Visit note: side brush drives for a robot vacuum

The customer moulds plastic parts and assembles small gearmotors on its own lines, with motors bought in. One of its clients is preparing a low-cost round robot vacuum. It needs a small geared DC motor module for each of the two side brushes, one left and one right. Volume is 200,000 pairs a year.

Each module turns a 5 g brush of 60 mm tip radius at 170 to 220 rpm against 20 mN m of floor drag. A caught brush must get at least 140 mN m to pull free. The two brushes turn opposite ways.

Supply is 12 V through a two-way, 2.0 mm pitch header. The pair may draw 2.4 W in normal sweeping, and each side 0.5 A when stalled. The main board senses a jam from the current and cuts the drive. It can feed either side reversed.

Users push the brush on, pull it off and knock it. Allow 50 N at the tip of the brush drive: up, down and sideways.

The module works just above the floor, in dust, hair and damp indoor air. Only the brush is ever replaced.

Fixed by the vacuum:
- The brush has a 5 mm square socket and a central 2.5 mm thread-forming screw.
- Three chassis posts of 5 mm take ST2.9 or M3 pan-head screws with 5.6 mm heads. From the brush axis, seen from above on the left module, they stand at (21.3, -25.9), (-18.3, -31.2) and (-11.2, 15.3) mm. The right side is mirrored.
- The posts end 14, 13 and 14 mm above the tip of the brush drive.
- Room is 55 mm in x, 65 mm in y and 55 mm in height, lead aside.
- Each module may weigh 70 g.

The customer's moulds open in a straight pull, without side slides. Soldering is the only hand skill on the line.

---

**Twenty to one between three posts**

I start with the motor. For a 32 mm brushed can motor wound for 12 V, I estimate about 4,000 rpm with 1.5 mN m, and a stall at 10 mN m and 0.45 A. The brush speed then asks for a ratio between 18 and 24.

One spur mesh can't do it. Even at 18.2 to 1, a 10-tooth pinion of module 0.4 needs a wheel of 182 teeth, 73 mm across, and I have 65. A worm would fit, but a single-start moulded worm returns about half its power. At the slowest allowed speed that is 1.5 x 23.5 x 0.5 = 18 mN m, short of 20. Three spur meshes would work, at the price of another gear and pin in every module.

I take two meshes: 10 teeth into 53 at module 0.4, then 10 into 39 at module 0.6. The ratio is 5.3 x 3.9 = 20.7, so the brush turns at 4,000 / 20.67 = 194 rpm. I count on 80% efficiency, seal and bearings included. That gives 1.5 x 20.7 x 0.8 = 25 mN m running and 165 mN m at stall.

The posts decide how the train lies. In a straight line, motor and brush would stand 12.66 + 14.7 = 27.4 mm apart. One post would then be 18.7 mm from the motor's axis, right in the wall round the can, and the module would be 65.4 mm long. So I fold the train. The intermediate gear goes to one side, partly under the motor, and the brush axis comes to 18.5 mm from the motor. The gearbox becomes a teardrop with a lobe, 56.5 x 48.7 mm over its three ears.

Both 10-tooth gears get a profile shift of +0.35, for thicker roots, and their wheels get the same shift negative. In sweeping, the second mesh pushes the intermediate gear toward the motor, through the 0.06 mm of radial play in its bore. I therefore set its pin at 12.66 mm, so that the first mesh closes to about its true 12.6.

The pinion is nylon, pressed on the shaft. The other two gears are acetal, because nylon wheels of this size would swell in damp air and eat into the backlash. Acetal on acetal isn't the best wearing pair, but that mesh is slow and greased for life.

**A brush post that people knock**

The motor's torque is the smaller load here. At stall the output teeth carry 165 / 11.7 = 14 N, while a hand puts 50 N on the end of the post.

If the output gear ran only in a bush in the cover, 0.12 mm of play over 3.4 mm of bearing length would let it tip by 2 degrees, and the teeth with it. I give it a second bearing at the top, where its hub turns on a short steel pin in the housing. The two bearings are 7.75 mm apart, which holds the tilt under 1 degree.

A sideways 50 N acts 9.3 mm below the middle of the bush. The pin then takes 50 x 9.3 / 7.75 = 60 N and the bush 110 N. I don't want that load and floor grit on plain ABS, so the journal runs in an oil-filled bronze bush, 12 x 16 x 4 mm. The stem of the post sees 50 x 12.65 = 632 N mm at its root. With its bore, the 6.6 mm section bears 23 MPa. The 0.4 mm fillet there about doubles that, to 46 of acetal's 65. The 1.4 mm web between stem and collar isn't worked out yet.

The pin's seat has to be deep. An 8 mm pin would leave it 4.8 mm long in ABS, with the 60 N acting 4.35 mm from its middle. Pressure at its mouth would peak near 60 / (2 x 4.8) + 6 x 261 / (2 x 4.8²) = 40 MPa, which is about the strength of ABS. So this pin is 10 mm long, and its seat runs 2 mm deeper, into a boss that stands 4.5 mm above the deck: 60 / (2 x 6.8) + 6 x 60 x 5.35 / (2 x 6.8²) = 25 MPa. That sum leaves out the side toward the motor, where the cup leaves only 0.9 mm of ABS.

A push from below lands the gear's hub on the boss round this pin, at 50 / 5.1 = 10 MPa. A pull goes through the bush into the cover. The brush axis lies within about 1 mm of the line between two of the four cover screws, so these carry about 25 N each.

I leave out a slip clutch. The brush's soft arms take the first of a snag, and the board cuts the current. I estimate 28 MPa in the output gear's tooth roots at stall, and 56 MPa if a snag stops the brush within 20 degrees.

**Keeping hair out of the bush**

The collar of the output gear passes through the cover and ends 1.5 mm below it. A deep ring groove between collar and post traps hair that winds up the post. Under the bush lies an oiled felt ring, squeezed from 1.5 to 1.3 mm, which wipes the collar. I put its drag at about 1.5 mN m. A rubber lip would seal tighter but take more of the 25 mN m I have.

**Two hands, one set of insides**

The posts aren't symmetrical, so left and right need their own housing and cover. Everything else is common: the board reverses one side's polarity, so one motor and one set of gears serve both.

Housings and covers are injection moulded in ABS, with 1.5 mm main walls and every feature drawn along the mould's opening. Die-cast zinc would hold the pins better. But the ABS parts weigh an estimated 11 g a module, and zinc is six times as dense. With 42 g of motor, the shells alone would take me past 70 g. The gears are moulded too, with the teeth in one mould half so that they run true to the bore or journal.

The can's 6.2 mm pilot boss locates the motor in a 6.3 mm hole. The cup round the can is 0.5 mm clear of it at the floor. Two M2.5 x 4 screws come from the gear side: 1.5 mm of deck leaves 2.5 mm of thread, exactly the depth of the can's tapped collars, so they can't reach the windings. The motor has to be ordered with M2.5 threads and a knurled shaft.

The order of assembly is:
1. Press both pins into the housing.
2. Press the pinion on the motor, with the rear end of the shaft supported.
3. Drop the motor into its cup and drive its screws.
4. Slide on the intermediate gear, then the output gear, and grease them.
5. Lay the felt in the cover, press the bush in over it, fit the cover and drive four tapping screws.
6. Solder the twisted two-wire lead to the tags, red to plus.

The lead is 26 AWG, good for 2 A, and ends in a two-way plug of 2.0 mm pitch. Nothing inside is meant for service; the brush comes off with its own screw.

**Against the brief**

- Speed, 170 to 220 rpm: met on the motor's estimated rating, 194 rpm.
- Running torque, 20 mN m: met on the rating, 25 mN m.
- Torque on a caught brush, 140 mN m: 165 mN m on the rating, but not shown for a warm motor. Copper and ferrite together cost about 0.6% a kelvin, so 25 K takes the whole margin. The motor's maker must state the hot stall torque.
- Power, 2.4 W a pair: 2 x 12 V x 0.1 A = 2.4 W, with no margin. To be tested.
- Stall current, 0.5 A: met on the rating, 0.45 A.
- 50 N up and down: to be tested. The loads on the pin's boss and the cover screws are low, but I haven't worked out how the cover bends under a pull.
- 50 N sideways: to be tested. By the sums the stem stands one knock, and the pin's seat bears 25 MPa of the 40 or so that ABS takes. The gear's web and the seat's thin side must be worked out before release; repeated knocks are still to be tried.
- Room, 55 x 65 x 55 mm: met, at 48.7 x 56.5 x 46.7 mm.
- Mass, 70 g: met by estimate, 60 g.
- Posts and their screws: met. The ears have 5.6 mm sockets, 3.2 mm holes and 6 mm head recesses, and seat 14, 13 and 14 mm above the drive's tip.
- Brush socket and screw: to be tested. The post has a 2 mm pilot hole and is 4.9 mm square at its tip, but a full 5 mm at its root, so the brush may sit tight there. I need the socket's limits from the client to size the post.
- Opposite rotation: met, by polarity.
- Dust, hair and damp over the product's life: to be tested.
- Straight-pull moulds, soldering the only hand skill: met.
- 200,000 pairs a year at low cost: not shown. Mould cavities, line time and part prices have to be worked out.

Three more points need watching. A hard snag leaves little margin in the output teeth, 56 MPa of 65. That stays open: fatigue from repeated snags must be calculated, and if the teeth fail it, they must be wider or a clutch must go in. The shaft's knurl runs 0.8 mm past the pinion's hub and under its teeth, so I want pinions checked for cracks after pressing; if any show, the knurl must be 0.8 mm shorter. And with the motor's pilot and the pin seat both at their limits, I estimate that backlash in the first mesh falls to 0.04 mm, so the moulder must hold those seats to the pilot hole.

design.py (build123d, millimetres) builds the pieces and their assembly, and ends with product, the parts list, where each made piece names the folder of its shop programs. Its other words: bodies: what moves as one, the first standing still; joins: how the copies of a body hold; joints: a tree, each at 0 in the pose drawn; couples: gears, screws, belts and cables; cables: drawn only; order: each copy with the way it comes from, and how far; show: about six seconds of the product at work; stands: false if it is held, hung or bolted down; mounted: what a wall, door or bench holds; part_of: the larger machine; yearly: how many are made in a year; spec: the ratings, loads, sizes and flows of such a product; drives: what moves each axis; tools: tool points with their payload; tolerances: datums, sizes and fits that matter, by piece. Part 1 of 2:

FILE: design.py
"""Side brush drive modules of a robot vacuum: a left and a right gearmotor, 20.7 to 1 in two spur meshes.

A module's frame: z along the motor shaft, z = 0 on the deck that the motor stands on, +y toward the nose.
Sizes are those of the left module; the right one is its mirror image.
"""
from functools import cache
from math import acos, atan, atan2, cos, degrees, dist, pi, radians, sin, sqrt, tan

from build123d import *


def polar(radius, angle, about=(0, 0)):
    return about[0] + radius * cos(radians(angle)), about[1] + radius * sin(radians(angle))


def bearing(start, end):
    return degrees(atan2(end[1] - start[1], end[0] - start[0]))


def tangent_normal(a, b):
    """Direction of the outward normal of the tangent that runs counter-clockwise from circle a to circle b; a circle is (centre, radius)."""
    return bearing(a[0], b[0]) - degrees(acos((a[1] - b[1]) / dist(a[0], b[0])))


# ---- Gear train
PRESSURE_ANGLE = 20
FAST_MODULE, PINION_TEETH, WHEEL_TEETH = 0.4, 10, 53  # first mesh
SLOW_MODULE, DRIVER_TEETH, OUTPUT_TEETH = 0.6, 10, 39  # second mesh
SHIFT = 0.35  # profile shift, plus on the pinions and minus on the wheels
DEDENDUM, OUTPUT_DEDENDUM = 1.4, 1.25  # in modules; deep roots clear the mate's tips at the closest centres, the output gear's are shallower for strength
PINION_THINNING, WHEEL_THINNING = 0.02, 0.1  # together the backlash of a mesh under load
FAST_RATIO, SLOW_RATIO = WHEEL_TEETH / PINION_TEETH, OUTPUT_TEETH / DRIVER_TEETH
PIN_D, RUNNING_PLAY = 2, 0.12  # the gears' pins, and the play on the diameter of each gear's bearings
GEAR_BORE = PIN_D + RUNNING_PLAY
# In sweeping, the second mesh pushes the intermediate gear toward the motor, so its pin stands further off by the bore's radial play.
FAST_CENTRES = FAST_MODULE * (PINION_TEETH + WHEEL_TEETH) / 2 + RUNNING_PLAY / 2
SLOW_CENTRES = SLOW_MODULE * (DRIVER_TEETH + OUTPUT_TEETH) / 2
NOSE_Y = 18.5
MOTOR_AT, OUTPUT_AT = (0, 0), (0, NOSE_Y)
LOBE_ANGLE = 90 + degrees(acos((FAST_CENTRES**2 + NOSE_Y**2 - SLOW_CENTRES**2) / (2 * FAST_CENTRES * NOSE_Y)))
IDLER_AT = polar(FAST_CENTRES, LOBE_ANGLE)

# ---- Housing; radii hold at the lower rim, where the mould parts
WALL, LOBE_WALL = 1.5, 1.2
LEAST_DRAFT, DRAFT = 0.6, 1
RIM_Z, LOBE_Z, CUP_Z = -12, -2.5, 9.5
CUP_R, NOSE_R, LOBE_R = 18.5, 14.4, 12.9
CUP_MOUTH_R, CUP_FLOOR_R, CUP_EDGE = 16.9, 16.5, 0.4
DECK_EDGE = 0.8
SINK = 0.05  # the flanks run this far inside the cup's wall, so that they meet it in a crease
CIRCLES = [(MOTOR_AT, CUP_R - SINK), (OUTPUT_AT, NOSE_R), (IDLER_AT, LOBE_R)]
STEP_ANGLE, STEP_SETBACK = tangent_normal(CIRCLES[1], CIRCLES[2]), -1.2
NOSE_BOSS_D, NOSE_BOSS_Z = 6, 4.5
DIMPLE_AT, DIMPLE_D, DIMPLE_DEPTH, PIP_D = (-6.3, 23.5), 2.3, 0.5, 0.9
# Ears: centre, direction, end radius, flare of the flanks, top, depth of the recess. Their holes make a triangle of 40, 47 and 52.5.
EARS = [((21.3, -7.4), -8, 4.5, 3, -4.5, 2), ((-18.3, -12.7), 221, 4.4, 1, -3.5, 4), ((-11.2, 33.8), 110, 4.2, 5, -4.5, 2)]
EAR_LENGTH, EAR_EDGE, EAR_BLEND, EAR_BURIED = 10, 0.5, 2, 0.15
EAR_RING, EAR_MOUTH = 0.3, 0.3  # a round boss stands this far above each ear's web, and its mouth is rounded
EAR_HOLE_D, EAR_RECESS_D = 3.2, 6  # for the vacuum's pan-head screws, ISO 7049 ST2.9 or ISO 7045 M3, with heads of 5.6
EAR_FLOOR, EAR_SOCKET_D = 2, 5.6  # the socket takes a post of the chassis
EAR_CORING_AT, EAR_CORING_D, EAR_CORING_DEPTH = (16.8, -9.4), 1.7, 6  # hollows the thick root of the inner ear
PILOT_HOLE_D, MOTOR_HOLE_D = 6.3, 2.8
PIN_SEAT_D = 1.985  # the pins are pressed in knurl first, down to the seats' floors
IDLER_PIN_LENGTH, OUTPUT_PIN_LENGTH = 12, 10  # the first reaches into the cover; the second bears only the top of the output gear's hub
PIN_KNURL_D, PIN_KNURL_LENGTH, KNURL_TEETH = 2.2, 2.4, 10
IDLER_PIN_TOP, OUTPUT_PIN_TOP = -1, 3.3
PIN_BOSS_D, PIN_BOSS_Z, PIN_BOSS_TIP_D = 4.6, -3.8, 3.8
SCREW_CIRCLE_R, SCREW_ANGLES = 12.8, (25, 210, 290)
BOSS_SCREWS = [polar(SCREW_CIRCLE_R, angle) for angle in SCREW_ANGLES]
EAR_SCREW = (-11.3, 28.3)  # the fourth cover screw, in the root of the nose ear
BOSS_D, BOSS_Z, SCREW_PILOT_D, SCREW_PILOT_DEPTH, RIB, RIB_Z = 4.4, -9.6, 1.75, 6.6, 1.2, -8.6
LEAD_IN, ROOT_R = 0.3, 0.4

# ---- Cover
COVER_Z, COVER_INSET, COVER_EDGE = RIM_Z - WALL, 0.5, 0.3
LIP, LIP_HEIGHT, LIP_PLAY = 1, 0.8, 0.1
TAB_R, SCREW_HOLE_D, WELL_D, WELL_WALL = 2.4, 2.5, 4.8, 1.1
COVER_THREAD, COVER_SCREW_LENGTH, SCREW_GRIP, PAD_D = 2.2, 8, 1.9, 4.1
THRUST_Z = -11.2  # both gears rest at this level
PIN_END_PLAY = 0.3
SOCKET_Z = IDLER_PIN_TOP - IDLER_PIN_LENGTH - PIN_END_PLAY
BUSH_BORE, BUSH_D, BUSH_LENGTH = 12, 16, 4
BUSH_Z, BUSH_SEAT_D = THRUST_Z - BUSH_LENGTH, BUSH_D + 0.1
CRUSH_RIBS, CRUSH_RIB_R, CRUSH_D = 8, 0.6, BUSH_D - 0.2  # the ribs are crushed 0.1 a side and grip the bush
# The hair seal, a ring of soft, oiled felt, stands still in a gland under the bush, which squeezes it, and wipes the collar.
SEAL_D, SEAL_BORE, SEAL_THICK, SEAL_SQUEEZE = 14.8, 11.6, 1.5, 0.2
GLAND_D, GLAND_Z, GLAND_TAPER = SEAL_D + 0.1, BUSH_Z - SEAL_THICK + SEAL_SQUEEZE, 7
TOWER_D, TOWER_Z, TOWER_HOLE_D = BUSH_D + 2 * WALL, GLAND_Z - 1, 12.4

# ---- Gears, greased for life; the grease and the bush's oil are synthetic and safe for ABS
END_PLAY = 0.3
HUB_D, HUB_Z, WEB = 5.8, PIN_BOSS_Z - END_PLAY, 1.4
WHEEL_Z, WHEEL_WIDTH, WHEEL_RIM_R, WHEEL_HUB_R = -6.7, 2.3, 8.8, 4.2
DRIVER_Z, THRUST_RING_D = -11, 4
OUTPUT_Z, OUTPUT_WIDTH, OUTPUT_RIM_R, OUTPUT_BORE_Z = -10.9, 3.5, 9.2, -11
JOURNAL_D, COLLAR_BORE, COLLAR_Z, SHOULDER_D = BUSH_BORE - RUNNING_PLAY, 9.2, -19, 13.6
STEM_D, POST, POST_CORNER, POST_LENGTH, POST_Z = 6.6, 5, 1, 5, -22.5
BRUSH_PILOT_D, BRUSH_PILOT_DEPTH = 2, 9  # for the brush's thread-forming screw of 2.5, which comes with the brush
PINION_LENGTH, PINION_BORE, PINION_EDGE = 5, 1.95, 0.3  # pressed on until it is flush with the shaft's end
PINION_HUB_D, PINION_HUB_LENGTH = 5.4, 1.6  # the hub passes the pilot hole, and takes the knurl's pressure

# ---- Motor, 500 frame; its own frame has +x toward the plus tag
TAG_ANGLE = 54.5
CAN_D, CAN_WALL, CAN_Z, MOTOR_Z = 32, 0.8, 18.3, 19.5
CAN_BORE = CAN_D - 2 * CAN_WALL
PILOT_D, PILOT_LENGTH = 6.2, 1.8
MOTOR_SCREW_R, MOTOR_THREAD, MOTOR_THREAD_LENGTH, MOTOR_SCREW_LENGTH = 8.5, 2.5, 2.5, 4
MOTOR_SCREWS = [polar(MOTOR_SCREW_R, TAG_ANGLE + turn) for turn in (0, 180)]
NOTCH_ANGLES, NOTCH_R, NOTCH_WIDTH, NOTCH_Z = (36, 144, 216, 324), 14.3, 2.9, 17.5
CRIMP_WIDTH, CRIMP_REACH, CRIMP_THICK, CRIMP_BEND = 2, 1.7, 0.7, 0.55
KEY_ANGLE, KEY_WIDTH, KEY_DEPTH = -90, 2.6, 1.4
REAR_BOSS_D, REAR_BOSS_Z, REAR_HOLE_D, REAR_BOSS_EDGE, CAP_EDGE = 8, 22.5, 2.8, 0.7, 0.3
SLOT_R, SLOT_ANGLE, SLOT_SPAN, SLOT_WIDTH = 4.9, 26, 22, 1
SPIGOT_Z, SPIGOT_WALL, HOLDER_Z, HOLDER_THICK = 15.5, 1.2, 14.4, 2.6
TAG_R, TAG_WIDTH, TAG_THICK, TAG_Z, TAG_EYE_Z, TAG_EYE_D, TAG_CORNER = 9.5, 3.4, 0.3, 23.3, 22, 1.2, 0.8
SOLDER_D, SOLDER_HEIGHT = 2.6, 1.1
SHAFT_D, SHAFT_FRONT, SHAFT_REAR, SHAFT_EDGE = 2, -7.2, 24.2, 0.2
SHAFT_KNURL_D, SHAFT_KNURL_Z, SHAFT_KNURL_LENGTH = 2.1, -4.6, 2  # bites into the pinion's hub
MOTOR_BUSH_D, MOTOR_BUSH_BORE, MOTOR_BUSH_LENGTH = 4.6, 2.04, 2.6
MAGNET_BORE, MAGNET_Z, MAGNET_LENGTH = 24.4, 3, 10
CORE_D, CORE_Z, CORE_LENGTH, CORE_HUB_D = 23.6, 5.5, 5, 6.4
POLES, POLE_WIDTH, SHOE_THICK, SHOE_GAP = 3, 3, 1.4, 2.4
COIL_FROM, COIL_TO, COIL_BUILD, COIL_EDGE, COIL_END_D, COIL_END_LENGTH = 3.8, 9.2, 2.4, 0.8, 0.3, 5
COMMUTATOR_D, SEGMENT_THICK, SEGMENT_GAP, COMMUTATOR_Z = 4, 0.3, 0.5, 17.9
RISER_Z, RISER_R, RISER_WIDTH = CORE_Z + CORE_LENGTH + COIL_BUILD, 5, 1
VARISTOR_D, VARISTOR_BORE, VARISTOR_THICK = 8.4, 5, 0.8
WASHER_D, WASHER_THICK, SPACER_D = 4, 0.25, 3.2
LEAF_THICK, LEAF_Z, LEAF_WIDTH, LEAF_TIP, PRONG_LENGTH, PRONG_GAP = 0.1, 14.6, 2.6, -2, 7, 0.25
DAMPER_FROM, DAMPER_LENGTH, DAMPER_THICK = 2, 5, 0.4

# ---- Leads, with a two-way plug for a JST PH header, 2.0 pitch; the plug's frame has z = 0 where the wires enter
WIRE_D, TWIST_R, TWIST_STEPS = 1.1, 0.58, 3
PLUG_PITCH, PLUG_LENGTH = 2, 6.85
FLANGE_WIDTH, FLANGE_THICK, FLANGE_LENGTH = 5.8, 3.4, 1.6
PLUG_WIDTH, PLUG_THICK, PLUG_RIB, PLUG_RIB_WIDTH, HEADER_PIN = 4.8, 3, 0.4, 1.6, 0.5
CONTACT_WIDTH, CONTACT_THICK, CONTACT_LENGTH, CONTACT_DEPTH, CONTACT_SHEET = 1.5, 2, 5.7, 0.5, 0.15
# Each lead: the face of the plus and minus tag that bears the solder (1 is outward), the red and the black wire from their tags,
# the middle of the twist at each crossing, and the two wires on to the plug.
LEFT_LEAD = dict(
    beads=(1, -1),
    red=[(2.5, 6.2, 22.8), (0.6, 3.8, 24), (-1.4, 1.1, 25.2), (-3.3, -0.2, 25.8), (-5.6, 0.2, 26.5), (-7.7, 2.2, 27.4)],
    black=[(-6, -8, 24.4), (-4.2, -7.3, 26.9), (-1.9, -5.5, 28), (-1.5, -2.6, 28.2), (-2.7, 0.4, 27.9), (-4.9, 2.8, 27.3), (-7.2, 4.1, 26.9)],
    twist=[(-9.2, 4.6, 27.4), (-12, 6.3, 27.9), (-14.9, 7.2, 28.4), (-17.6, 7, 29.6), (-20, 5.8, 30.6), (-21.9, 3.9, 30.8), (-23.3, 1.6, 30.1),
           (-24, -0.9, 29), (-23.9, -3.8, 28), (-22.8, -7, 27), (-20.6, -9.9, 25.8)],
    red_tail=[(-19.2, -12.8, 25), (-17.7, -15.5, 22.3), (-17.5, -17.4, 19)],
    black_tail=[(-18.4, -11.6, 23.8), (-16.9, -14.2, 21.3), (-16.5, -15.8, 18.6)],
    plug=Plane((-17.3, -17.2, 16), x_dir=(0.4, 0.9, -0.1), z_dir=(0.45, -0.1, 0.9)))
RIGHT_LEAD = dict(
    beads=(-1, 1),
    red=[(7.3, -8.7, 22.7), (8.5, -7.8, 24.2), (9, -4.8, 25), (8.4, -1.2, 25), (5.6, 2.6, 25.3), (2.4, 5.1, 26.3)],
    black=[(-3.4, 4.6, 23.6), (-1.3, 1, 25.8), (1.4, -1, 27.2), (4.1, 0, 27.8), (5.1, 3.7, 27.4), (4.2, 6.5, 26.4)],
    twist=[(1.7, 7.9, 26.6), (0.5, 9.9, 28.2), (-0.1, 11.3, 30.6), (0.6, 12.2, 33.1), (2.7, 12.4, 34.8), (5.9, 11.6, 35), (9.1, 10.4, 34),
           (11.4, 9, 32), (12.8, 7.7, 29.6)],
    red_tail=[(13.3, 6.5, 26.8)],
    black_tail=[(13.9, 6.8, 28.2), (14.3, 4.6, 25.9)],
    plug=Plane((16.1, 4.8, 23), x_dir=(0, -1, -0.2), z_dir=(-0.6, -0.16, 0.8)))

# ---- Rating of a module at 12 V
MOTOR_RPM, MOTOR_TORQUE, MOTOR_STALL, EFFICIENCY = 4000, 0.0015, 0.01, 0.8  # the losses are those of both meshes, the bearings and the seal
RATIO = FAST_RATIO * SLOW_RATIO

HEEL_R = CUP_R - SINK - COVER_INSET - COVER_EDGE
LEAN = degrees(atan((COVER_Z - POST_Z) / (HEEL_R + NOSE_Y - POST / 2 + LEAD_IN)))
DECK_HEIGHT = HEEL_R * sin(radians(LEAN)) - COVER_Z * cos(radians(LEAN))
LEFT = Pos(-30, 0, DECK_HEIGHT) * Rot(Z=-7.5) * Rot(X=LEAN)
RIGHT = Pos(28.1, 1, DECK_HEIGHT) * Rot(Z=18.5) * Rot(X=LEAN)

UP = (Align.CENTER, Align.CENTER, Align.MIN)
DOWN = (Align.CENTER, Align.CENTER, Align.MAX)
OUTWARD = (Align.MIN, Align.CENTER)


def level(z):
    return Plane.XY.offset(z)


def edges_at(part, z):
    return part.edges().filter_by(lambda edge: abs(edge.bounding_box().min.Z - z) + abs(edge.bounding_box().max.Z - z) < 1e-3)


def disc(diameter, z, *centres):
    with BuildSketch(level(z)) as sketch:
        with Locations(*centres or [(0, 0)]):
            Circle(diameter / 2)
    return sketch.sketch


def ring(outer, inner, z):
    with BuildSketch(level(z)) as sketch:
        Circle(outer / 2)
        Circle(inner / 2, mode=Mode.SUBTRACT)
    return sketch.sketch


def half_section(points, at=(0, 0)):
    """A section of corners (radius, z) or (radius, z, fillet), to be revolved about the upright through at."""
    with BuildSketch(Plane((*at, 0), x_dir=(1, 0, 0), z_dir=(0, -1, 0))) as sketch:
        with BuildLine():
            Polyline([point[:2] for point in points], close=True)
        make_face()
        for r, z, radius in (point for point in points if len(point) == 3):
            fillet(sketch.vertices().sort_by_distance((r, z, 0))[0], radius)
    return sketch.sketch


def upright(at):
    return Axis((*at, 0), (0, 0, 1))


def hole(diameter, mouth, floor, at=(0, 0), draft=0):
    """The section of a hole with a lead-in; a drafted one has its diameter halfway down."""
    r, way, lean = diameter / 2, 1 if floor > mouth else -1, abs(floor - mouth) / 2 * tan(radians(draft))
    return half_section([(0, mouth), (r + lean + LEAD_IN, mouth), (r + lean, mouth + way * LEAD_IN), (r - lean, floor), (0, floor)], at)


def boss(diameter, root, tip, at=(0, 0), draft=DRAFT, edge=0.0, root_r=ROOT_R):
    """The section of a drafted boss that grows from a face with a fillet, and ends in a chamfer if edge is given."""
    r, way = diameter / 2, 1 if tip > root else -1
    tip_r, foot_r, sunk = r - abs(tip - root) * tan(radians(draft)), r + 1.5 * root_r, root - way * LEAD_IN
    end = [(tip_r, tip - way * edge), (tip_r - edge, tip)] if edge else [(tip_r, tip)]
    return half_section([(0, sunk), (foot_r, sunk), (foot_r, root), (r, root, root_r), *end, (0, tip)], at)


def teardrop(inset, z):
    """The gearbox in plan: tangents round the cup, the nose and the lobe."""
    normals = [tangent_normal(a, b) for a, b in zip(CIRCLES, CIRCLES[1:] + CIRCLES[:1])]
    with BuildSketch(level(z)) as sketch:
        with BuildLine():
            for k, (centre, radius) in enumerate(CIRCLES):
                next_centre, next_radius = CIRCLES[(k + 1) % len(CIRCLES)]
                CenterArc(centre, radius - inset, normals[k - 1], (normals[k] - normals[k - 1]) % 360)
                Line(polar(radius - inset, normals[k], centre), polar(next_radius - inset, normals[k], next_centre))
        make_face()
    return sketch.sketch


def lobe_side(z, beyond=0):
    """All that lies on the lobe's side of the step in the deck."""
    with BuildSketch(level(z)) as sketch:
        with Locations(Location(polar(STEP_SETBACK + beyond, STEP_ANGLE - 90, IDLER_AT), STEP_ANGLE + 90)):
            Rectangle(3 * CUP_R, 5 * CUP_R, align=OUTWARD)
    return sketch.sketch


def ear_plan(centre, direction, radius, flare):
    """A lug whose flanks blend into an outline that lies buried in the wall."""
    with BuildSketch(level(RIM_Z)) as sketch:
        with BuildLine():
            end = CenterArc(centre, radius, direction - 90 + flare, 180 - 2 * flare)
            Polyline(end @ 1, polar(EAR_LENGTH, direction + 180 - flare, tuple(end @ 1)), polar(EAR_LENGTH, direction + 180 + flare, tuple(end @ 0)), end @ 0)
        make_face()
        lug = sketch.sketch_local
        add(teardrop(EAR_BURIED, 0))
        roots = sketch.vertices().filter_by(lambda v: lug.wire().distance_to(v) < 1e-4 and dist((v.X, v.Y), centre) > radius + 0.01)
        fillet(roots, EAR_BLEND)
    return sketch.sketch


def gear_plan(module, teeth, shift, thinning, z, dedendum=DEDENDUM):
    """Involute teeth with full root radii; the first tooth points along +x."""
    alpha = radians(PRESSURE_ANGLE)
    pitch_r = module * teeth / 2
    base_r, tip_r, root_r = pitch_r * cos(alpha), pitch_r + module * (1 + shift), pitch_r - module * (dedendum - shift)
    foot_r = max(base_r, root_r + 0.3 * module)

    def half_angle(r):
        roll = acos(min(base_r / r, 1))
        return degrees((pi / 2 + 2 * shift * tan(alpha) - thinning / module) / teeth + tan(alpha) - alpha - tan(roll) + roll)

    radii = [foot_r + (tip_r - foot_r) * k / 4 for k in range(5)]
    with BuildSketch(level(z)) as sketch:
        with BuildLine():
            for tooth in range(teeth):
                angle, step = 360 * tooth / teeth, 360 / teeth
                rising = Spline([polar(r, angle - half_angle(r)) for r in radii])
                falling = Spline([polar(r, angle + half_angle(r)) for r in reversed(radii)])
                ThreePointArc(rising @ 1, polar(tip_r, angle), falling @ 0)
                ThreePointArc(falling @ 1, polar(root_r, angle + step / 2), polar(foot_r, angle + step - half_angle(foot_r)))
        make_face()
    return sketch.sketch


def knurl_plan(diameter, crest_d, z):
    """A straight knurl rolled on a round: the metal from its grooves of 90 degrees raises the flat crests."""
    depth = sqrt(pi * (crest_d**2 - diameter**2) / 4 / KNURL_TEETH)
    with BuildSketch(level(z)) as sketch:
        Circle(crest_d / 2)
        with PolarLocations(crest_d / 2 - depth, KNURL_TEETH):
            Rectangle(diameter, diameter, rotation=-45, align=(Align.MIN, Align.MIN), mode=Mode.SUBTRACT)
    return sketch.sketch


def dished(inner_r, outer_r, face, floor):
    """The section of a drafted ring-shaped recess in a wheel."""
    lean = abs(floor - face) * tan(radians(5))
    return half_section([(inner_r, face), (inner_r + lean, floor, ROOT_R), (outer_r - lean, floor, ROOT_R), (outer_r, face)])


# ======== Housing and cover

def gearbox_body():
    with BuildPart() as body:
        extrude(teardrop(0, RIM_Z), -RIM_Z, taper=LEAST_DRAFT)
        extrude(lobe_side(0), LOBE_Z, taper=3 * DRAFT, mode=Mode.SUBTRACT)
        fillet(edges_at(body, 0), DECK_EDGE)
        foot_of_step = edges_at(body, LOBE_Z).filter_by(GeomType.LINE).sort_by(SortBy.LENGTH)[-1]
        fillet(edges_at(body, LOBE_Z) - [foot_of_step], DECK_EDGE)
    return body.part


def ear(centre, direction, radius, flare, top):
    slope = tan(radians(DRAFT))
    with BuildPart() as lug:
        extrude(ear_plan(centre, direction, radius, flare), top - EAR_RING - RIM_Z, taper=DRAFT)
        fillet(edges_at(lug, top - EAR_RING), EAR_EDGE)
        # Round boss for the screw
        ring_r = radius - (top - RIM_Z) * slope - SINK
        revolve(half_section([(0, top - WALL), (ring_r + WALL * slope, top - WALL), (ring_r, top, EAR_EDGE), (0, top)], centre), upright(centre))
    return lug.part


def ear_recess(centre, top, depth):
    """The section of the recess for a screw's head, with a rounded mouth."""
    r, rim_r = EAR_RECESS_D / 2, EAR_RECESS_D / 2 + 1.5 * EAR_MOUTH
    return half_section([(0, top - depth), (r - depth * tan(radians(LEAST_DRAFT)), top - depth), (r, top, EAR_MOUTH), (rim_r, top), (rim_r, top + EAR_MOUTH), (0, top + EAR_MOUTH)], centre)


@cache
def housing_skin():
    """The housing's outside, solid below the deck."""
    with BuildPart() as skin:
        extrude(disc(2 * CUP_R, RIM_Z), CUP_Z - RIM_Z, taper=LEAST_DRAFT)
        add(gearbox_body())
        for centre, direction, radius, flare, top, recess in EARS:
            add(ear(centre, direction, radius, flare, top))
            revolve(ear_recess(centre, top, recess), upright(centre), mode=Mode.SUBTRACT)
        # Boss over the output pin
        revolve(half_section([(0, 0), (NOSE_BOSS_D / 2, 0), (NOSE_BOSS_D / 2 - NOSE_BOSS_Z * tan(radians(DRAFT)), NOSE_BOSS_Z, EAR_EDGE), (0, NOSE_BOSS_Z)], OUTPUT_AT), upright(OUTPUT_AT))
        # Motor cup
        revolve(half_section([(0, 0), (CUP_FLOOR_R, 0, ROOT_R), (CUP_MOUTH_R, CUP_Z), (0, CUP_Z)]), Axis.Z, mode=Mode.SUBTRACT)
        fillet(edges_at(skin, CUP_Z), CUP_EDGE)
        # Gate dimple with its pip
        dish_r = (DIMPLE_D**2 / 4 + DIMPLE_DEPTH**2) / (2 * DIMPLE_DEPTH)
        with Locations((*DIMPLE_AT, dish_r - DIMPLE_DEPTH)):
            Sphere(dish_r, arc_size2=-30, mode=Mode.SUBTRACT, align=None)
        extrude(disc(PIP_D, -DIMPLE_DEPTH, DIMPLE_AT), DIMPLE_DEPTH / 2)
    return skin.part


def gear_chamber():
    """The room under the deck, lower under the lobe, with the bosses and ribs that hang in it."""
    with BuildPart() as under_lobe:
        extrude(lobe_side(0, WALL), LOBE_Z - LOBE_WALL, taper=DRAFT)
        extrude(disc(2 * (CUP_R - WALL), LOBE_Z - LOBE_WALL), LOBE_WALL - LOBE_Z, taper=DRAFT, mode=Mode.SUBTRACT)
    with BuildPart() as room:
        extrude(teardrop(WALL, RIM_Z), -WALL - RIM_Z, taper=DRAFT)
        fillet(edges_at(room, -WALL), ROOT_R)
        add(under_lobe.part, mode=Mode.SUBTRACT)
        for at in (IDLER_AT, OUTPUT_AT):
            revolve(boss(PIN_BOSS_D, -WALL, PIN_BOSS_Z, at, edge=(PIN_BOSS_D - PIN_BOSS_TIP_D) / 2), upright(at), mode=Mode.SUBTRACT)
        for at, angle in zip(BOSS_SCREWS, SCREW_ANGLES):
            revolve(boss(BOSS_D, -WALL, BOSS_Z, at, LEAST_DRAFT), upright(at), mode=Mode.SUBTRACT)
            with BuildSketch(level(-WALL)):
                with Locations(Location(at, angle)):
                    Rectangle(CUP_R - SCREW_CIRCLE_R, RIB, align=OUTWARD)
            extrude(amount=RIB_Z + WALL, taper=LEAST_DRAFT, mode=Mode.SUBTRACT)
    return room.part


@cache
def make_left_housing():
    with BuildPart() as housing:
        add(housing_skin())
        add(gear_chamber(), mode=Mode.SUBTRACT)
        # Motor: pilot hole and two screw holes
        revolve(hole(PILOT_HOLE_D, 0, -WALL), Axis.Z, mode=Mode.SUBTRACT)
        extrude(disc(MOTOR_HOLE_D, -WALL, *MOTOR_SCREWS), WALL, mode=Mode.SUBTRACT)
        # Seats of the gear pins
        for at, top in ((IDLER_AT, IDLER_PIN_TOP), (OUTPUT_AT, OUTPUT_PIN_TOP)):
            revolve(hole(PIN_SEAT_D, PIN_BOSS_Z, top, at), upright(at), mode=Mode.SUBTRACT)
        # Pilot holes of the cover screws
        for at, mouth in [*((at, BOSS_Z) for at in BOSS_SCREWS), (EAR_SCREW, RIM_Z)]:
            revolve(hole(SCREW_PILOT_D, mouth, mouth + SCREW_PILOT_DEPTH, at, LEAST_DRAFT), upright(at), mode=Mode.SUBTRACT)
        # Ears: socket and hole
        for centre, _, _, _, top, recess in EARS:
            extrude(disc(EAR_SOCKET_D, RIM_Z, centre), top - recess - EAR_FLOOR - RIM_Z, taper=DRAFT, mode=Mode.SUBTRACT)
            extrude(disc(EAR_HOLE_D, top - recess, centre), -EAR_FLOOR, mode=Mode.SUBTRACT)
        extrude(disc(EAR_CORING_D, RIM_Z, EAR_CORING_AT), EAR_CORING_DEPTH, taper=DRAFT, mode=Mode.SUBTRACT)
    return housing.part


def make_right_housing():
    with BuildPart() as housing:
        add(make_left_housing())
        mirror(about=Plane.YZ, mode=Mode.REPLACE)
    return housing.part


@cache
def cover_skin():
    """The cover's plate with its tab, tower and pin cap, solid."""
    with BuildPart() as skin:
        with BuildSketch(level(RIM_Z)) as plan:
            add(teardrop(COVER_INSET, 0))
            with Locations(Location(EAR_SCREW, bearing(EAR_SCREW, OUTPUT_AT))):
                Circle(TAB_R)
                Rectangle(2 * TAB_R, 2 * TAB_R, align=OUTWARD)
        extrude(amount=-WALL)
        chamfer(edges_at(skin, COVER_Z), COVER_EDGE)
        revolve(boss(TOWER_D, COVER_Z, TOWER_Z, OUTPUT_AT), upright(OUTPUT_AT))
        fillet(edges_at(skin, TOWER_Z), DECK_EDGE)
        revolve(boss(PIN_BOSS_D, COVER_Z, SOCKET_Z - LIP, IDLER_AT, 10 * DRAFT), upright(IDLER_AT))
    return skin.part


@cache
def make_left_cover():
    with BuildPart() as cover:
        add(cover_skin())
        # Locating lip, with a lead-in
        extrude(teardrop(WALL + LIP_PLAY, RIM_Z), LIP_HEIGHT, taper=DRAFT)
        chamfer(edges_at(cover, RIM_Z + LIP_HEIGHT), LEAD_IN)
        extrude(teardrop(WALL + LIP_PLAY + LIP, RIM_Z), LIP_HEIGHT, mode=Mode.SUBTRACT)
        # Wells that sink the screws' heads
        for at in BOSS_SCREWS:
            extrude(disc(WELL_D + 2 * WELL_WALL, RIM_Z, at), BOSS_Z - RIM_Z, taper=2 * DRAFT)
            extrude(disc(WELL_D, COVER_Z, at), BOSS_Z - SCREW_GRIP - COVER_Z, taper=2 * DRAFT, mode=Mode.SUBTRACT)
            extrude(disc(SCREW_HOLE_D, BOSS_Z, at), -SCREW_GRIP, mode=Mode.SUBTRACT)
        # Pad and hole for the screw in the tab
        extrude(disc(PAD_D, COVER_Z, EAR_SCREW), WALL - SCREW_GRIP)
        extrude(disc(SCREW_HOLE_D, RIM_Z, EAR_SCREW), -SCREW_GRIP, mode=Mode.SUBTRACT)
        # Socket for the lower end of the intermediate gear's pin
        revolve(boss(PIN_BOSS_D, RIM_Z, THRUST_Z, IDLER_AT, 2 * DRAFT), upright(IDLER_AT))
        revolve(hole(GEAR_BORE, THRUST_Z, SOCKET_Z, IDLER_AT), upright(IDLER_AT), mode=Mode.SUBTRACT)
        # Seat of the bush, with crush ribs, a lead-in and a shoulder to stop on
        with BuildSketch(level(RIM_Z)):
            with Locations(OUTPUT_AT):
                Circle(BUSH_SEAT_D / 2)
                with PolarLocations(CRUSH_D / 2 + CRUSH_RIB_R, CRUSH_RIBS, 180 / CRUSH_RIBS):
                    Circle(CRUSH_RIB_R, mode=Mode.SUBTRACT)
        extrude(amount=BUSH_Z - RIM_Z, mode=Mode.SUBTRACT)
        with Locations((*OUTPUT_AT, RIM_Z)):
            Cone(BUSH_SEAT_D / 2 - LEAD_IN, BUSH_SEAT_D / 2 + LEAD_IN, 2 * LEAD_IN, align=DOWN, mode=Mode.SUBTRACT)
        # Gland that wedges the hair seal inward, and the hole for the collar
        extrude(disc(GLAND_D, BUSH_Z, OUTPUT_AT), GLAND_Z - BUSH_Z, taper=GLAND_TAPER, mode=Mode.SUBTRACT)
        extrude(disc(TOWER_HOLE_D, GLAND_Z, OUTPUT_AT), TOWER_Z - GLAND_Z, mode=Mode.SUBTRACT)
    return cover.part


def make_right_cover():
    with BuildPart() as cover:
        add(make_left_cover())
        mirror(about=Plane.YZ, mode=Mode.REPLACE)
    return cover.part


# ======== Gears, each about its own axis, the intermediate and the output gear at their height in the module

def make_pinion():
    tip_r, hub_z = FAST_MODULE * (PINION_TEETH / 2 + 1 + SHIFT), PINION_LENGTH - PINION_HUB_LENGTH
    with BuildPart() as pinion:
        extrude(gear_plan(FAST_MODULE, PINION_TEETH, SHIFT, PINION_THINNING, 0), hub_z)
        # The teeth are chamfered where the wheel slides in
        revolve(half_section([(tip_r - PINION_EDGE, 0), (tip_r + PINION_EDGE, 0), (tip_r + PINION_EDGE, 2 * PINION_EDGE)]), Axis.Z, mode=Mode.SUBTRACT)
        extrude(disc(PINION_HUB_D, hub_z), PINION_HUB_LENGTH)
        revolve(hole(PINION_BORE, PINION_LENGTH, 0), Axis.Z, mode=Mode.SUBTRACT)
    return pinion.part


def make_intermediate_gear():
    top, recess = WHEEL_Z + WHEEL_WIDTH, (WHEEL_WIDTH - WEB) / 2
    with BuildPart() as gear:
        extrude(gear_plan(FAST_MODULE, WHEEL_TEETH, -SHIFT, WHEEL_THINNING, WHEEL_Z), WHEEL_WIDTH)
        revolve(dished(HUB_D / 2, WHEEL_RIM_R, top, top - recess), Axis.Z, mode=Mode.SUBTRACT)
        revolve(dished(WHEEL_HUB_R, WHEEL_RIM_R, WHEEL_Z, WHEEL_Z + recess), Axis.Z, mode=Mode.SUBTRACT)
        extrude(gear_plan(SLOW_MODULE, DRIVER_TEETH, SHIFT, PINION_THINNING, DRIVER_Z), WHEEL_Z - DRIVER_Z)
        # Thrust faces above and below
        extrude(disc(HUB_D, top), HUB_Z - top)
        extrude(disc(THRUST_RING_D, DRIVER_Z), THRUST_Z - DRIVER_Z)
        revolve(hole(GEAR_BORE, HUB_Z, THRUST_Z), Axis.Z, mode=Mode.SUBTRACT)
    return gear.part


def make_output_gear():
    top, recess = OUTPUT_Z + OUTPUT_WIDTH, (OUTPUT_WIDTH - WEB) / 2
    web_top, web_bottom, post_top, journal_end = top - recess, OUTPUT_Z + recess, POST_Z + POST_LENGTH, BUSH_Z + LEAD_IN
    slope = tan(radians(LEAST_DRAFT))
    end_r = JOURNAL_D / 2 - (journal_end - COLLAR_Z) * slope
    with BuildPart() as gear:
        extrude(gear_plan(SLOW_MODULE, OUTPUT_TEETH, -SHIFT, WHEEL_THINNING, OUTPUT_Z, OUTPUT_DEDENDUM), OUTPUT_WIDTH)
        revolve(dished(HUB_D / 2, OUTPUT_RIM_R, top, web_top), Axis.Z, mode=Mode.SUBTRACT)
        revolve(dished(SHOULDER_D / 2, OUTPUT_RIM_R, OUTPUT_Z, web_bottom), Axis.Z, mode=Mode.SUBTRACT)
        extrude(disc(HUB_D, top), HUB_Z - top, taper=LEAST_DRAFT)
        # Collar: thrust shoulder, a journal without draft, the drafted land for the seal, and a lead-in
        revolve(half_section([(0, OUTPUT_Z), (SHOULDER_D / 2, OUTPUT_Z), (SHOULDER_D / 2, THRUST_Z), (JOURNAL_D / 2, THRUST_Z), (JOURNAL_D / 2, journal_end),
                              (end_r, COLLAR_Z + LEAD_IN), (end_r - LEAD_IN, COLLAR_Z), (0, COLLAR_Z)]), Axis.Z)
        # Ring groove that traps hair between collar and post
        revolve(half_section([(0, COLLAR_Z), (COLLAR_BORE / 2, COLLAR_Z), (COLLAR_BORE / 2 - (web_bottom - COLLAR_Z) * slope, web_bottom, ROOT_R),
                              (STEM_D / 2, web_bottom, ROOT_R), (STEM_D / 2 - (web_bottom - post_top) * slope, post_top), (0, post_top)]), Axis.Z, mode=Mode.SUBTRACT)
        # Square post for the brush's hub, with a pilot hole for its screw
        with BuildSketch(level(post_top)):
            RectangleRounded(POST, POST, POST_CORNER)
        extrude(amount=-POST_LENGTH, taper=LEAST_DRAFT)
        chamfer(edges_at(gear, POST_Z), LEAD_IN)
        revolve(hole(BRUSH_PILOT_D, POST_Z, POST_Z + BRUSH_PILOT_DEPTH, draft=LEAST_DRAFT), Axis.Z, mode=Mode.SUBTRACT)
        # Blind bore for the pin; it runs on past the pin's end to core the hub
        revolve(hole(GEAR_BORE, HUB_Z, OUTPUT_BORE_Z), Axis.Z, mode=Mode.SUBTRACT)
    return gear.part


def make_hair_seal():
    with BuildPart() as seal:
        extrude(ring(SEAL_D, SEAL_BORE, 0), SEAL_THICK)
    return seal.part


# ======== Bought parts of the gearbox

def make_output_bush():
    with BuildPart() as bush:
        extrude(ring(BUSH_D, BUSH_BORE, 0), BUSH_LENGTH)
        chamfer(bush.edges().filter_by(GeomType.CIRCLE), LEAD_IN)
    return bush.part


def axle_pin(length):
    with BuildPart() as pin:
        Cylinder(PIN_D / 2, length, align=DOWN)
        chamfer(pin.edges().filter_by(GeomType.CIRCLE), PIN_D / 10)
        # Straight knurl at the upper end
        extrude(knurl_plan(PIN_D, PIN_KNURL_D, -PIN_D / 10), -PIN_KNURL_LENGTH)
    return pin.part


def make_gear_pin():
    return axle_pin(IDLER_PIN_LENGTH)


def make_output_pin():
    return axle_pin(OUTPUT_PIN_LENGTH)


def pan_screw(thread, length, head_d, head_height, tip_d, tip_length):
    with BuildPart() as screw:
        Cylinder(head_d / 2, head_height, align=UP)
        fillet(edges_at(screw, head_height), head_height / 2)
        revolve(half_section([(0, 0), (thread / 2, 0), (thread / 2, tip_length - length), (tip_d / 2, -length), (0, -length)]), Axis.Z)
        # Cross recess
        for turn in (0, 90):
            with BuildSketch(Plane.XZ.rotated((0, 0, turn))):
                Polygon((-head_d / 4, head_height), (-head_d / 12, head_height / 4), (head_d / 12, head_height / 4), (head_d / 4, head_height), align=None)
            extrude(amount=head_d / 14, both=True, mode=Mode.SUBTRACT)
    return screw.part


def make_motor_screw():
    return pan_screw(MOTOR_THREAD, MOTOR_SCREW_LENGTH, head_d=5, head_height=2.1, tip_d=1.9, tip_length=0.3)  # ISO 7045


def make_cover_screw():
    return pan_screw(COVER_THREAD, COVER_SCREW_LENGTH, head_d=4.2, head_height=1.83, tip_d=0.4, tip_length=1.76)


# ======== The motor, bought as one unit

def at_notches():
    return Locations(*[Rot(Z=angle) for angle in NOTCH_ANGLES])


def make_motor_can():
    with BuildPart() as can:
        Cylinder(CAN_D / 2, CAN_Z, align=UP)
        fillet(edges_at(can, 0), 1.5 * CAN_WALL)
        offset(amount=-CAN_WALL, openings=can.faces().sort_by(Axis.Z)[-1])
        # Pilot boss round the front bush
        Cylinder(PILOT_D / 2, PILOT_LENGTH, align=DOWN)
        chamfer(edges_at(can, -PILOT_LENGTH), LEAD_IN)
        extrude(disc(MOTOR_BUSH_D, CAN_WALL), -MOTOR_BUSH_LENGTH, mode=Mode.SUBTRACT)
        # Two tapped collars
        holes = (MOTOR_SCREW_R, 0), (-MOTOR_SCREW_R, 0)
        extrude(disc(MOTOR_THREAD + 2 * CAN_WALL, 0, *holes), MOTOR_THREAD_LENGTH)
        extrude(disc(MOTOR_THREAD, 0, *holes), MOTOR_THREAD_LENGTH, mode=Mode.SUBTRACT)
        # Notch for the cap's key
        with BuildSketch(level(CAN_Z)):
            with Locations(Rot(Z=KEY_ANGLE)):
                Rectangle(CAN_D, KEY_WIDTH, align=OUTWARD)
        extrude(amount=-KEY_DEPTH, mode=Mode.SUBTRACT)
        # Four tabs, bent into the cap's notches
        with BuildSketch(level(NOTCH_Z)):
            with at_notches():
                with Locations((CAN_D / 2 - CRIMP_REACH, 0)):
                    Rectangle(CRIMP_REACH - CAN_WALL / 4, CRIMP_WIDTH, align=OUTWARD)
        extrude(amount=CAN_Z - NOTCH_Z + CRIMP_THICK)
        fillet(edges_at(can, CAN_Z + CRIMP_THICK).filter_by(lambda edge: abs(edge.length - CRIMP_WIDTH) < 1e-3), CRIMP_BEND)
    return can.part


def make_motor_end_cap():
    with BuildPart() as cap:
        extrude(disc(CAN_D, CAN_Z), MOTOR_Z - CAN_Z)
        fillet(edges_at(cap, MOTOR_Z), CAP_EDGE)
        extrude(disc(REAR_BOSS_D, MOTOR_Z), REAR_BOSS_Z - MOTOR_Z)
        fillet(edges_at(cap, REAR_BOSS_Z), REAR_BOSS_EDGE)
        # Spigot in the can, thickened under the notches
        with BuildSketch(level(SPIGOT_Z)):
            Circle(CAN_BORE / 2)
            Circle(CAN_BORE / 2 - SPIGOT_WALL, mode=Mode.SUBTRACT)
            with at_notches():
                with Locations((NOTCH_R, 0)):
                    Circle(NOTCH_WIDTH / 2 + SPIGOT_WALL)
            Circle(CAN_BORE / 2, mode=Mode.INTERSECT)
        extrude(amount=CAN_Z - SPIGOT_Z)
        # Key
        with BuildSketch(level(CAN_Z)):
            with Locations(Rot(Z=KEY_ANGLE)):
                with Locations((CAN_BORE / 2 - SPIGOT_WALL / 2, 0)):
                    Rectangle(2 * SPIGOT_WALL, KEY_WIDTH, align=OUTWARD)
            Circle(CAN_D / 2, mode=Mode.INTERSECT)
        extrude(amount=-KEY_DEPTH)
        # Notches
        with BuildSketch(level(NOTCH_Z)):
            with at_notches():
                with Locations((NOTCH_R + NOTCH_WIDTH / 2, 0)):
                    SlotCenterToCenter(NOTCH_WIDTH, NOTCH_WIDTH)
        extrude(amount=MOTOR_Z - NOTCH_Z, mode=Mode.SUBTRACT)
        # Brush holders, slotted for tag and leaf
        with BuildSketch(level(HOLDER_Z)):
            with PolarLocations(TAG_R, 2):
                RectangleRounded(HOLDER_THICK, TAG_WIDTH + HOLDER_THICK, ROOT_R)
        extrude(amount=CAN_Z - HOLDER_Z)
        with BuildSketch(level(HOLDER_Z)):
            with PolarLocations(TAG_R, 2):
                Rectangle(TAG_THICK, TAG_WIDTH)
        extrude(amount=MOTOR_Z - HOLDER_Z, mode=Mode.SUBTRACT)
        with BuildSketch(level(HOLDER_Z)):
            with PolarLocations(0, 2):
                add(leaf_plan())
        extrude(amount=LEAF_Z + LEAF_WIDTH - HOLDER_Z, mode=Mode.SUBTRACT)
        # Seat of the rear bush, and the hole for the shaft
        extrude(disc(MOTOR_BUSH_D, CAN_Z), MOTOR_BUSH_LENGTH, mode=Mode.SUBTRACT)
        extrude(disc(REAR_HOLE_D, CAN_Z), REAR_BOSS_Z - CAN_Z, mode=Mode.SUBTRACT)
        # Two curved slots, through which the brushes are spread while the cap goes on
        with BuildSketch(level(CAN_Z)):
            for turn in (0, 180):
                with BuildLine(mode=Mode.PRIVATE) as middle:
                    CenterArc((0, 0), SLOT_R, turn + SLOT_ANGLE - SLOT_SPAN / 2, SLOT_SPAN)
                SlotArc(middle.edge(), SLOT_WIDTH)
        extrude(amount=MOTOR_Z - CAN_Z, mode=Mode.SUBTRACT)
    return cap.part


def make_motor_magnet():
    with BuildPart() as magnet:
        extrude(ring(CAN_BORE, MAGNET_BORE, MAGNET_Z), MAGNET_LENGTH)
    return magnet.part


def make_motor_bush():
    with BuildPart() as bush:
        extrude(ring(MOTOR_BUSH_D, MOTOR_BUSH_BORE, 0), MOTOR_BUSH_LENGTH)
    return bush.part


def make_motor_terminal_tag():
    with BuildPart() as tag:
        with BuildSketch(Plane.YZ.offset(TAG_R)) as blank:
            with Locations((0, HOLDER_Z)):
                Rectangle(TAG_WIDTH, TAG_Z - HOLDER_Z, align=(Align.CENTER, Align.MIN))
            fillet(blank.vertices().group_by(Axis.Y)[-1], TAG_CORNER)
            with Locations((0, TAG_EYE_Z)):
                Circle(TAG_EYE_D / 2, mode=Mode.SUBTRACT)
        extrude(amount=TAG_THICK / 2, both=True)
    return tag.part


def leaf_plan():
    """An L: the root lies on the tag, the arm is sprung against the commutator."""
    root, arm = TAG_R - TAG_THICK / 2, COMMUTATOR_D / 2
    with BuildSketch() as sketch:
        with BuildLine():
            Polyline((LEAF_TIP, arm), (root - LEAF_THICK, arm), (root - LEAF_THICK, -TAG_WIDTH / 2), (root, -TAG_WIDTH / 2), (root, arm + LEAF_THICK), (LEAF_TIP, arm + LEAF_THICK), close=True)
        make_face()
    return sketch.sketch


def make_motor_brush_leaf():
    with BuildPart() as leaf:
        with BuildSketch(level(LEAF_Z)):
            add(leaf_plan())
        extrude(amount=LEAF_WIDTH)
        # Two slits fork it into three prongs
        with Locations((LEAF_TIP, COMMUTATOR_D / 2, LEAF_Z + LEAF_WIDTH / 2)):
            with Locations(*[(0, 0, side * (LEAF_WIDTH + PRONG_GAP) / 6) for side in (-1, 1)]):
                Box(2 * PRONG_LENGTH, 1, PRONG_GAP, mode=Mode.SUBTRACT)
    return leaf.part


def make_motor_brush_damper():
    with BuildPart() as damper:
        with Locations((DAMPER_FROM, COMMUTATOR_D / 2 + LEAF_THICK, LEAF_Z)):
            Box(DAMPER_LENGTH, DAMPER_THICK, LEAF_WIDTH, align=Align.MIN)
    return damper.part


def make_motor_shaft():
    with BuildPart() as shaft:
        extrude(disc(SHAFT_D, SHAFT_FRONT), SHAFT_REAR - SHAFT_FRONT)
        chamfer(shaft.edges().filter_by(GeomType.CIRCLE), SHAFT_EDGE)
        extrude(knurl_plan(SHAFT_D, SHAFT_KNURL_D, SHAFT_KNURL_Z), SHAFT_KNURL_LENGTH)
    return shaft.part


def make_motor_rotor_core():
    with BuildPart() as core:
        with BuildSketch(level(CORE_Z)):
            Circle(CORE_D / 2)
            Circle(CORE_D / 2 - SHOE_THICK, mode=Mode.SUBTRACT)
            with PolarLocations(0, POLES, 180 / POLES):
                Rectangle(CORE_D, SHOE_GAP, align=OUTWARD, mode=Mode.SUBTRACT)
            with PolarLocations(0, POLES):
                Rectangle((CORE_D - SHOE_THICK) / 2, POLE_WIDTH, align=OUTWARD)
            Circle(CORE_HUB_D / 2)
            Circle(SHAFT_D / 2, mode=Mode.SUBTRACT)
        extrude(amount=CORE_LENGTH)
    return core.part


def make_motor_coil():
    with BuildPart() as coil:
        with BuildSketch(Plane.YZ.offset(COIL_FROM)):
            with Locations((0, CORE_Z + CORE_LENGTH / 2)):
                RectangleRounded(POLE_WIDTH + 2 * COIL_BUILD, CORE_LENGTH + 2 * COIL_BUILD, COIL_BUILD)
        extrude(amount=COIL_TO - COIL_FROM)
        fillet(coil.faces().filter_by(Axis.X).edges(), COIL_EDGE)
        with Locations((0, 0, CORE_Z)):
            Box(CORE_D, POLE_WIDTH, CORE_LENGTH, align=UP, mode=Mode.SUBTRACT)
        # Its two ends run to the risers on either side
        for side in (-1, 1):
            across = side * (180 / POLES - 90)
            start = polar(RISER_WIDTH / 2, across, polar(RISER_R - RISER_WIDTH / 2, side * 180 / POLES))
            with BuildSketch(Plane((*start, RISER_Z + COIL_END_D / 4), z_dir=(*polar(1, across), 0))):
                Circle(COIL_END_D / 2)
            extrude(amount=COIL_END_LENGTH)
    return coil.part


def make_motor_commutator_hub():
    core_top = CORE_Z + CORE_LENGTH
    with BuildPart() as hub:
        extrude(ring(CORE_HUB_D, SHAFT_D, core_top), RISER_Z - core_top)
        extrude(ring(COMMUTATOR_D - 2 * SEGMENT_THICK, SHAFT_D, RISER_Z), COMMUTATOR_Z - RISER_Z)
    return hub.part


def make_motor_commutator_segment():
    with BuildPart() as segment:
        with BuildSketch(level(RISER_Z)):
            Circle(COMMUTATOR_D / 2)
            Circle(COMMUTATOR_D / 2 - SEGMENT_THICK, mode=Mode.SUBTRACT)
            for side in (-1, 1):
                with Locations(Rot(Z=side * (180 / POLES + 90))):
                    with Locations((-SEGMENT_GAP / 2, 0)):
                        Rectangle(COMMUTATOR_D, 2 * COMMUTATOR_D, align=OUTWARD, mode=Mode.SUBTRACT)
        extrude(amount=COMMUTATOR_Z - END_PLAY - RISER_Z)
        # Riser, to which the coil's ends are soldered
        with Locations(((COMMUTATOR_D - SEGMENT_THICK) / 2, 0, RISER_Z)):
            Box(RISER_R - COMMUTATOR_D / 2, RISER_WIDTH, SEGMENT_THICK, align=(Align.MIN, Align.CENTER, Align.MIN))
    return segment.part


def make_motor_varistor():
    with BuildPart() as varistor:
        extrude(ring(VARISTOR_D, VARISTOR_BORE, RISER_Z + SEGMENT_THICK), VARISTOR_THICK)
    return varistor.part


def make_motor_spacer():
    with BuildPart() as spacer:
        extrude(ring(SPACER_D, SHAFT_D, CAN_WALL + WASHER_THICK), CORE_Z - CAN_WALL - WASHER_THICK)
    return spacer.part


def make_motor_thrust_washer():
    with BuildPart() as washer:
        extrude(ring(WASHER_D, SHAFT_D, 0), WASHER_THICK)
    return washer.part


# ======== Leads

def make_solder_joint():
    """A bead on one face of a tag, filling its eye."""
    with BuildPart() as bead:
        with BuildSketch(Plane.XZ):
            with BuildLine():
                dome = EllipticalCenterArc((0, 0), SOLDER_D / 2, SOLDER_HEIGHT, 0, arc_size=90)
                Polyline(dome @ 1, (0, -TAG_THICK), (TAG_EYE_D / 2, -TAG_THICK), (TAG_EYE_D / 2, 0), dome @ 0)
            make_face()
        revolve(axis=Axis.Z)
    return bead.part


def make_plug_body():
    with BuildPart() as plug:
        Box(FLANGE_WIDTH, FLANGE_THICK, FLANGE_LENGTH, align=DOWN)
        Box(PLUG_WIDTH, PLUG_THICK, PLUG_LENGTH, align=DOWN)
        chamfer(edges_at(plug, -PLUG_LENGTH), LEAD_IN)
        # Two ribs key it in its header
        with Locations((0, PLUG_THICK / 2, -FLANGE_LENGTH)):
            with GridLocations(PLUG_PITCH, 0, 2, 1):
                Box(PLUG_RIB_WIDTH, 2 * PLUG_RIB, PLUG_LENGTH - FLANGE_LENGTH - LEAD_IN, align=DOWN)
        # A cavity for each contact, and a hole for the header's pin
        with GridLocations(PLUG_PITCH, 0, 2, 1):
            Box(CONTACT_WIDTH, CONTACT_THICK, CONTACT_DEPTH + CONTACT_LENGTH, align=DOWN, mode=Mode.SUBTRACT)
            Box(HEADER_PIN + LEAD_IN, HEADER_PIN + LEAD_IN, PLUG_LENGTH, align=DOWN, mode=Mode.SUBTRACT)
    return plug.part


def make_plug_contact():
    with BuildPart() as contact:
        Box(CONTACT_WIDTH, CONTACT_THICK, CONTACT_LENGTH, align=DOWN)
        # The barrel is crimped on the wire; the box below it takes the header's pin
        Cylinder(WIRE_D / 2, CONTACT_LENGTH / 2, align=DOWN, mode=Mode.SUBTRACT)
        with Locations((0, 0, -CONTACT_LENGTH)):
            Box(HEADER_PIN, CONTACT_THICK - 2 * CONTACT_SHEET, CONTACT_LENGTH / 2 - 2 * CONTACT_SHEET, align=UP, mode=Mode.SUBTRACT)
    return contact.part

def wire_way(lead, colour, tag_angle):
    """One wire from its tag, through the right-handed twist, to its contact: points in the module's frame."""
    side = 1 if colour == "red" else -1
    points = [Vector(*polar(side * TAG_R, tag_angle), TAG_EYE_Z), *map(Vector, lead[colour])]
    steps = TWIST_STEPS * (len(lead["twist"]) - 1)
    middle = Edge.make_spline([Vector(p) for p in lead["twist"]])
    over = Vector(0, 0, side)
    for k in range(steps + 1):
        along = middle % (k / steps)
        over = (over - along * over.dot(along)).normalized()
        points.append(middle @ (k / steps) + over * TWIST_R)
        over = over.rotate(Axis((0, 0, 0), along), 180 / TWIST_STEPS)
    points += map(Vector, lead[colour + "_tail"])
    return points + [lead["plug"].from_local_coords((-side * PLUG_PITCH / 2, 0, z)) for z in (0, -CONTACT_DEPTH - CONTACT_LENGTH / 3)]


# ======== Places

def place(module, point, z=0):
    return list((module * Pos(*point) * Pos(Z=z)).position)


def direction(module, vector):
    return list(Vector(place(module, vector)) - module.position)


def handed(point, hand):
    return hand * point[0], point[1]


def train(module, hand):
    """The places of a module's rotor, intermediate gear and output gear, with their teeth in mesh."""
    idler = handed(IDLER_AT, hand)
    fast, slow, pitch = bearing(MOTOR_AT, idler), bearing(idler, OUTPUT_AT), 360 / OUTPUT_TEETH
    meshed = slow - (fast - slow) / SLOW_RATIO
    output = meshed - pitch * round(meshed / pitch)
    return module * Rot(Z=fast), module * Location(idler, fast), module * Location(OUTPUT_AT, output)


SIDES = [("left", LEFT, 1, LEFT_LEAD), ("right", RIGHT, -1, RIGHT_LEAD)]
STATORS = [module * Rot(Z=hand * TAG_ANGLE) for _, module, hand, _ in SIDES]
ROTORS, IDLERS, OUTPUTS = zip(*(train(module, hand) for _, module, hand, _ in SIDES))
TERMINALS = [stator * Rot(Z=turn) for stator in STATORS for turn in (0, 180)]
BEADS = [at * Pos(TAG_R + face * TAG_THICK / 2, 0, TAG_EYE_Z) * Rot(Y=face * 90) for at, face in zip(TERMINALS, LEFT_LEAD["beads"] + RIGHT_LEAD["beads"])]
WINDINGS = [rotor * Rot(Z=360 * pole / POLES) for rotor in ROTORS for pole in range(POLES)]
PLUGS = [module * lead["plug"].location for _, module, _, lead in SIDES]
MOTOR_SCREW_PLACES = [module * Pos(*handed(at, hand), -WALL) * Rot(X=180) for _, module, hand, _ in SIDES for at in MOTOR_SCREWS]
COVER_SCREW_PLACES = [module * Pos(*handed(at, hand), z - SCREW_GRIP) * Rot(X=180) for _, module, hand, _ in SIDES for at, z in [*((at, BOSS_Z) for at in BOSS_SCREWS), (EAR_SCREW, RIM_Z)]]

if __name__ == "__main__":
    pinion, intermediate_gear, output_gear, hair_seal = make_pinion(), make_intermediate_gear(), make_output_gear(), make_hair_seal()
    output_bush, gear_pin, output_pin = make_output_bush(), make_gear_pin(), make_output_pin()
    motor_screw, cover_screw = make_motor_screw(), make_cover_screw()
    can, end_cap, magnet, motor_bush = make_motor_can(), make_motor_end_cap(), make_motor_magnet(), make_motor_bush()
    tag, leaf, damper = make_motor_terminal_tag(), make_motor_brush_leaf(), make_motor_brush_damper()
    shaft, core, coil, spacer, washer = make_motor_shaft(), make_motor_rotor_core(), make_motor_coil(), make_motor_spacer(), make_motor_thrust_washer()
    commutator_hub, segment, varistor = make_motor_commutator_hub(), make_motor_commutator_segment(), make_motor_varistor()
    solder_joint, plug_body, plug_contact = make_solder_joint(), make_plug_body(), make_plug_contact()
    assembly = Compound(children=[
        LEFT * make_left_housing(),  # Left housing-1
        RIGHT * make_right_housing(),  # Right housing-1
        LEFT * make_left_cover(),  # Left cover-1
        RIGHT * make_right_cover(),  # Right cover-1
        *[at * Pos(Z=SHAFT_FRONT) * pinion for at in ROTORS],  # Pinion
        *[at * intermediate_gear for at in IDLERS],  # Intermediate gear
        *[at * output_gear for at in OUTPUTS],  # Output gear
        *[at * Pos(Z=GLAND_Z - SEAL_SQUEEZE / 2) * hair_seal for at in OUTPUTS],  # Hair seal
        *[at * Pos(Z=BUSH_Z) * output_bush for at in OUTPUTS],  # Output bush
        *[at * Pos(Z=IDLER_PIN_TOP) * gear_pin for at in IDLERS],  # Gear pin
        *[at * Pos(Z=OUTPUT_PIN_TOP) * output_pin for at in OUTPUTS],  # Output pin
        *[at * motor_screw for at in MOTOR_SCREW_PLACES],  # Motor screw
        *[at * cover_screw for at in COVER_SCREW_PLACES],  # Cover screw
        *[at * can for at in STATORS],  # Motor can
        *[at * end_cap for at in STATORS],  # Motor end cap
        *[at * magnet for at in STATORS],  # Motor magnet
        *[at * Pos(Z=z) * motor_bush for at in STATORS for z in (CAN_WALL - MOTOR_BUSH_LENGTH, CAN_Z)],  # Motor bush
        *[at * tag for at in TERMINALS],  # Motor terminal tag
        *[at * leaf for at in TERMINALS],  # Motor brush leaf
        *[at * damper for at in TERMINALS],  # Motor brush damper
        *[at * shaft for at in ROTORS],  # Motor shaft
        *[at * core for at in ROTORS],  # Motor rotor core
        *[at * coil for at in WINDINGS],  # Motor coil
        *[at * commutator_hub for at in ROTORS],  # Motor commutator hub
        *[at * Rot(Z=180 / POLES) * segment for at in WINDINGS],  # Motor commutator segment
        *[at * varistor for at in ROTORS],  # Motor varistor
        *[at * spacer for at in ROTORS],  # Motor spacer
        *[at * Pos(Z=z) * washer for at in ROTORS for z in (CAN_WALL, COMMUTATOR_Z)],  # Motor thrust washer
        *[at * solder_joint for at in BEADS],  # Solder joint
        *[at * plug_body for at in PLUGS],  # Plug body
        *[at * Pos(side * PLUG_PITCH / 2, 0, -CONTACT_DEPTH) * plug_contact for at in PLUGS for side in (-1, 1)],  # Plug contact
    ])

# ======== Product

MOTOR = "brushed DC motor RF-500TB 12 V, 4000 rpm at 1.5 mN m, stall 10 mN m 0.45 A, with ring varistor and knurled shaft"
PLUG = "JST PH type plug, 2 ways 2.0 mm 2 A, with crimp contacts"
GREY = "#878c97 plastic"
# The motor's parts: copies in one motor, material, finish, grams.
STATOR_PARTS = {
    "Motor can": (1, "steel DC01", "zinc steel", 16.3), "Motor end cap": (1, "PA6", "#eef0e4 plastic", 1.9), "Motor magnet": (1, "ferrite", "#303033 plastic", 9.5),
    "Motor bush": (2, "sintered bronze", "bronze", 0.25), "Motor terminal tag": (2, "brass C260", "brass", 0.07),
    "Motor brush leaf": (2, "phosphor bronze", "bronze", 0.03), "Motor brush damper": (2, "rubber", "black rubber", 0.01)}
ROTOR_PARTS = {
    "Motor shaft": (1, "stainless steel 420", "polished steel", 0.85), "Motor rotor core": (1, "electrical steel M400-50A", "steel", 7.1), "Motor coil": (POLES, "copper", "copper", 1.6),
    "Motor commutator hub": (1, "PBT-GF30", "black plastic", 0.15), "Motor commutator segment": (POLES, "copper", "copper", 0.05), "Motor varistor": (1, "ceramic", "#4a4a4a plastic", 0.15),
    "Motor spacer": (1, "brass C360", "brass", 0.18), "Motor thrust washer": (2, "PET", "white plastic", 0.01)}
motor_pieces = {name: {"bought": MOTOR, "material": material, "finish": finish, "grams": grams} for name, (_, material, finish, grams) in (STATOR_PARTS | ROTOR_PARTS).items()}
motor_pieces["Motor can"]["threads"] = [{"male": False, "d": MOTOR_THREAD, "pitch": 0.45, "from": [x, 0, 0], "to": [x, 0, MOTOR_THREAD_LENGTH]} for x in (-MOTOR_SCREW_R, MOTOR_SCREW_R)]


def copies(name, count, side):
    """The names of a piece's copies in the left (0) or right (1) module."""
    return [f"{name}-{side * count + k + 1}" for k in range(count)]


def unit(parts, side):
    return [copy for name, (count, *_) in parts.items() for copy in copies(name, count, side)]


def cable(module, hand, lead, colour):
    points = [Vector(place(module, p)) for p in wire_way(lead, colour, hand * TAG_ANGLE)]
    ways = [(points[min(k + 1, len(points) - 1)] - points[max(k - 1, 0)]).normalized() for k in range(len(points))]
    return {"d": WIRE_D, "finish": {"red": "#e8222e plastic", "black": "#26262b plastic"}[colour], "through": [["frame", list(p), list(way)] for p, way in zip(points, ways)]}
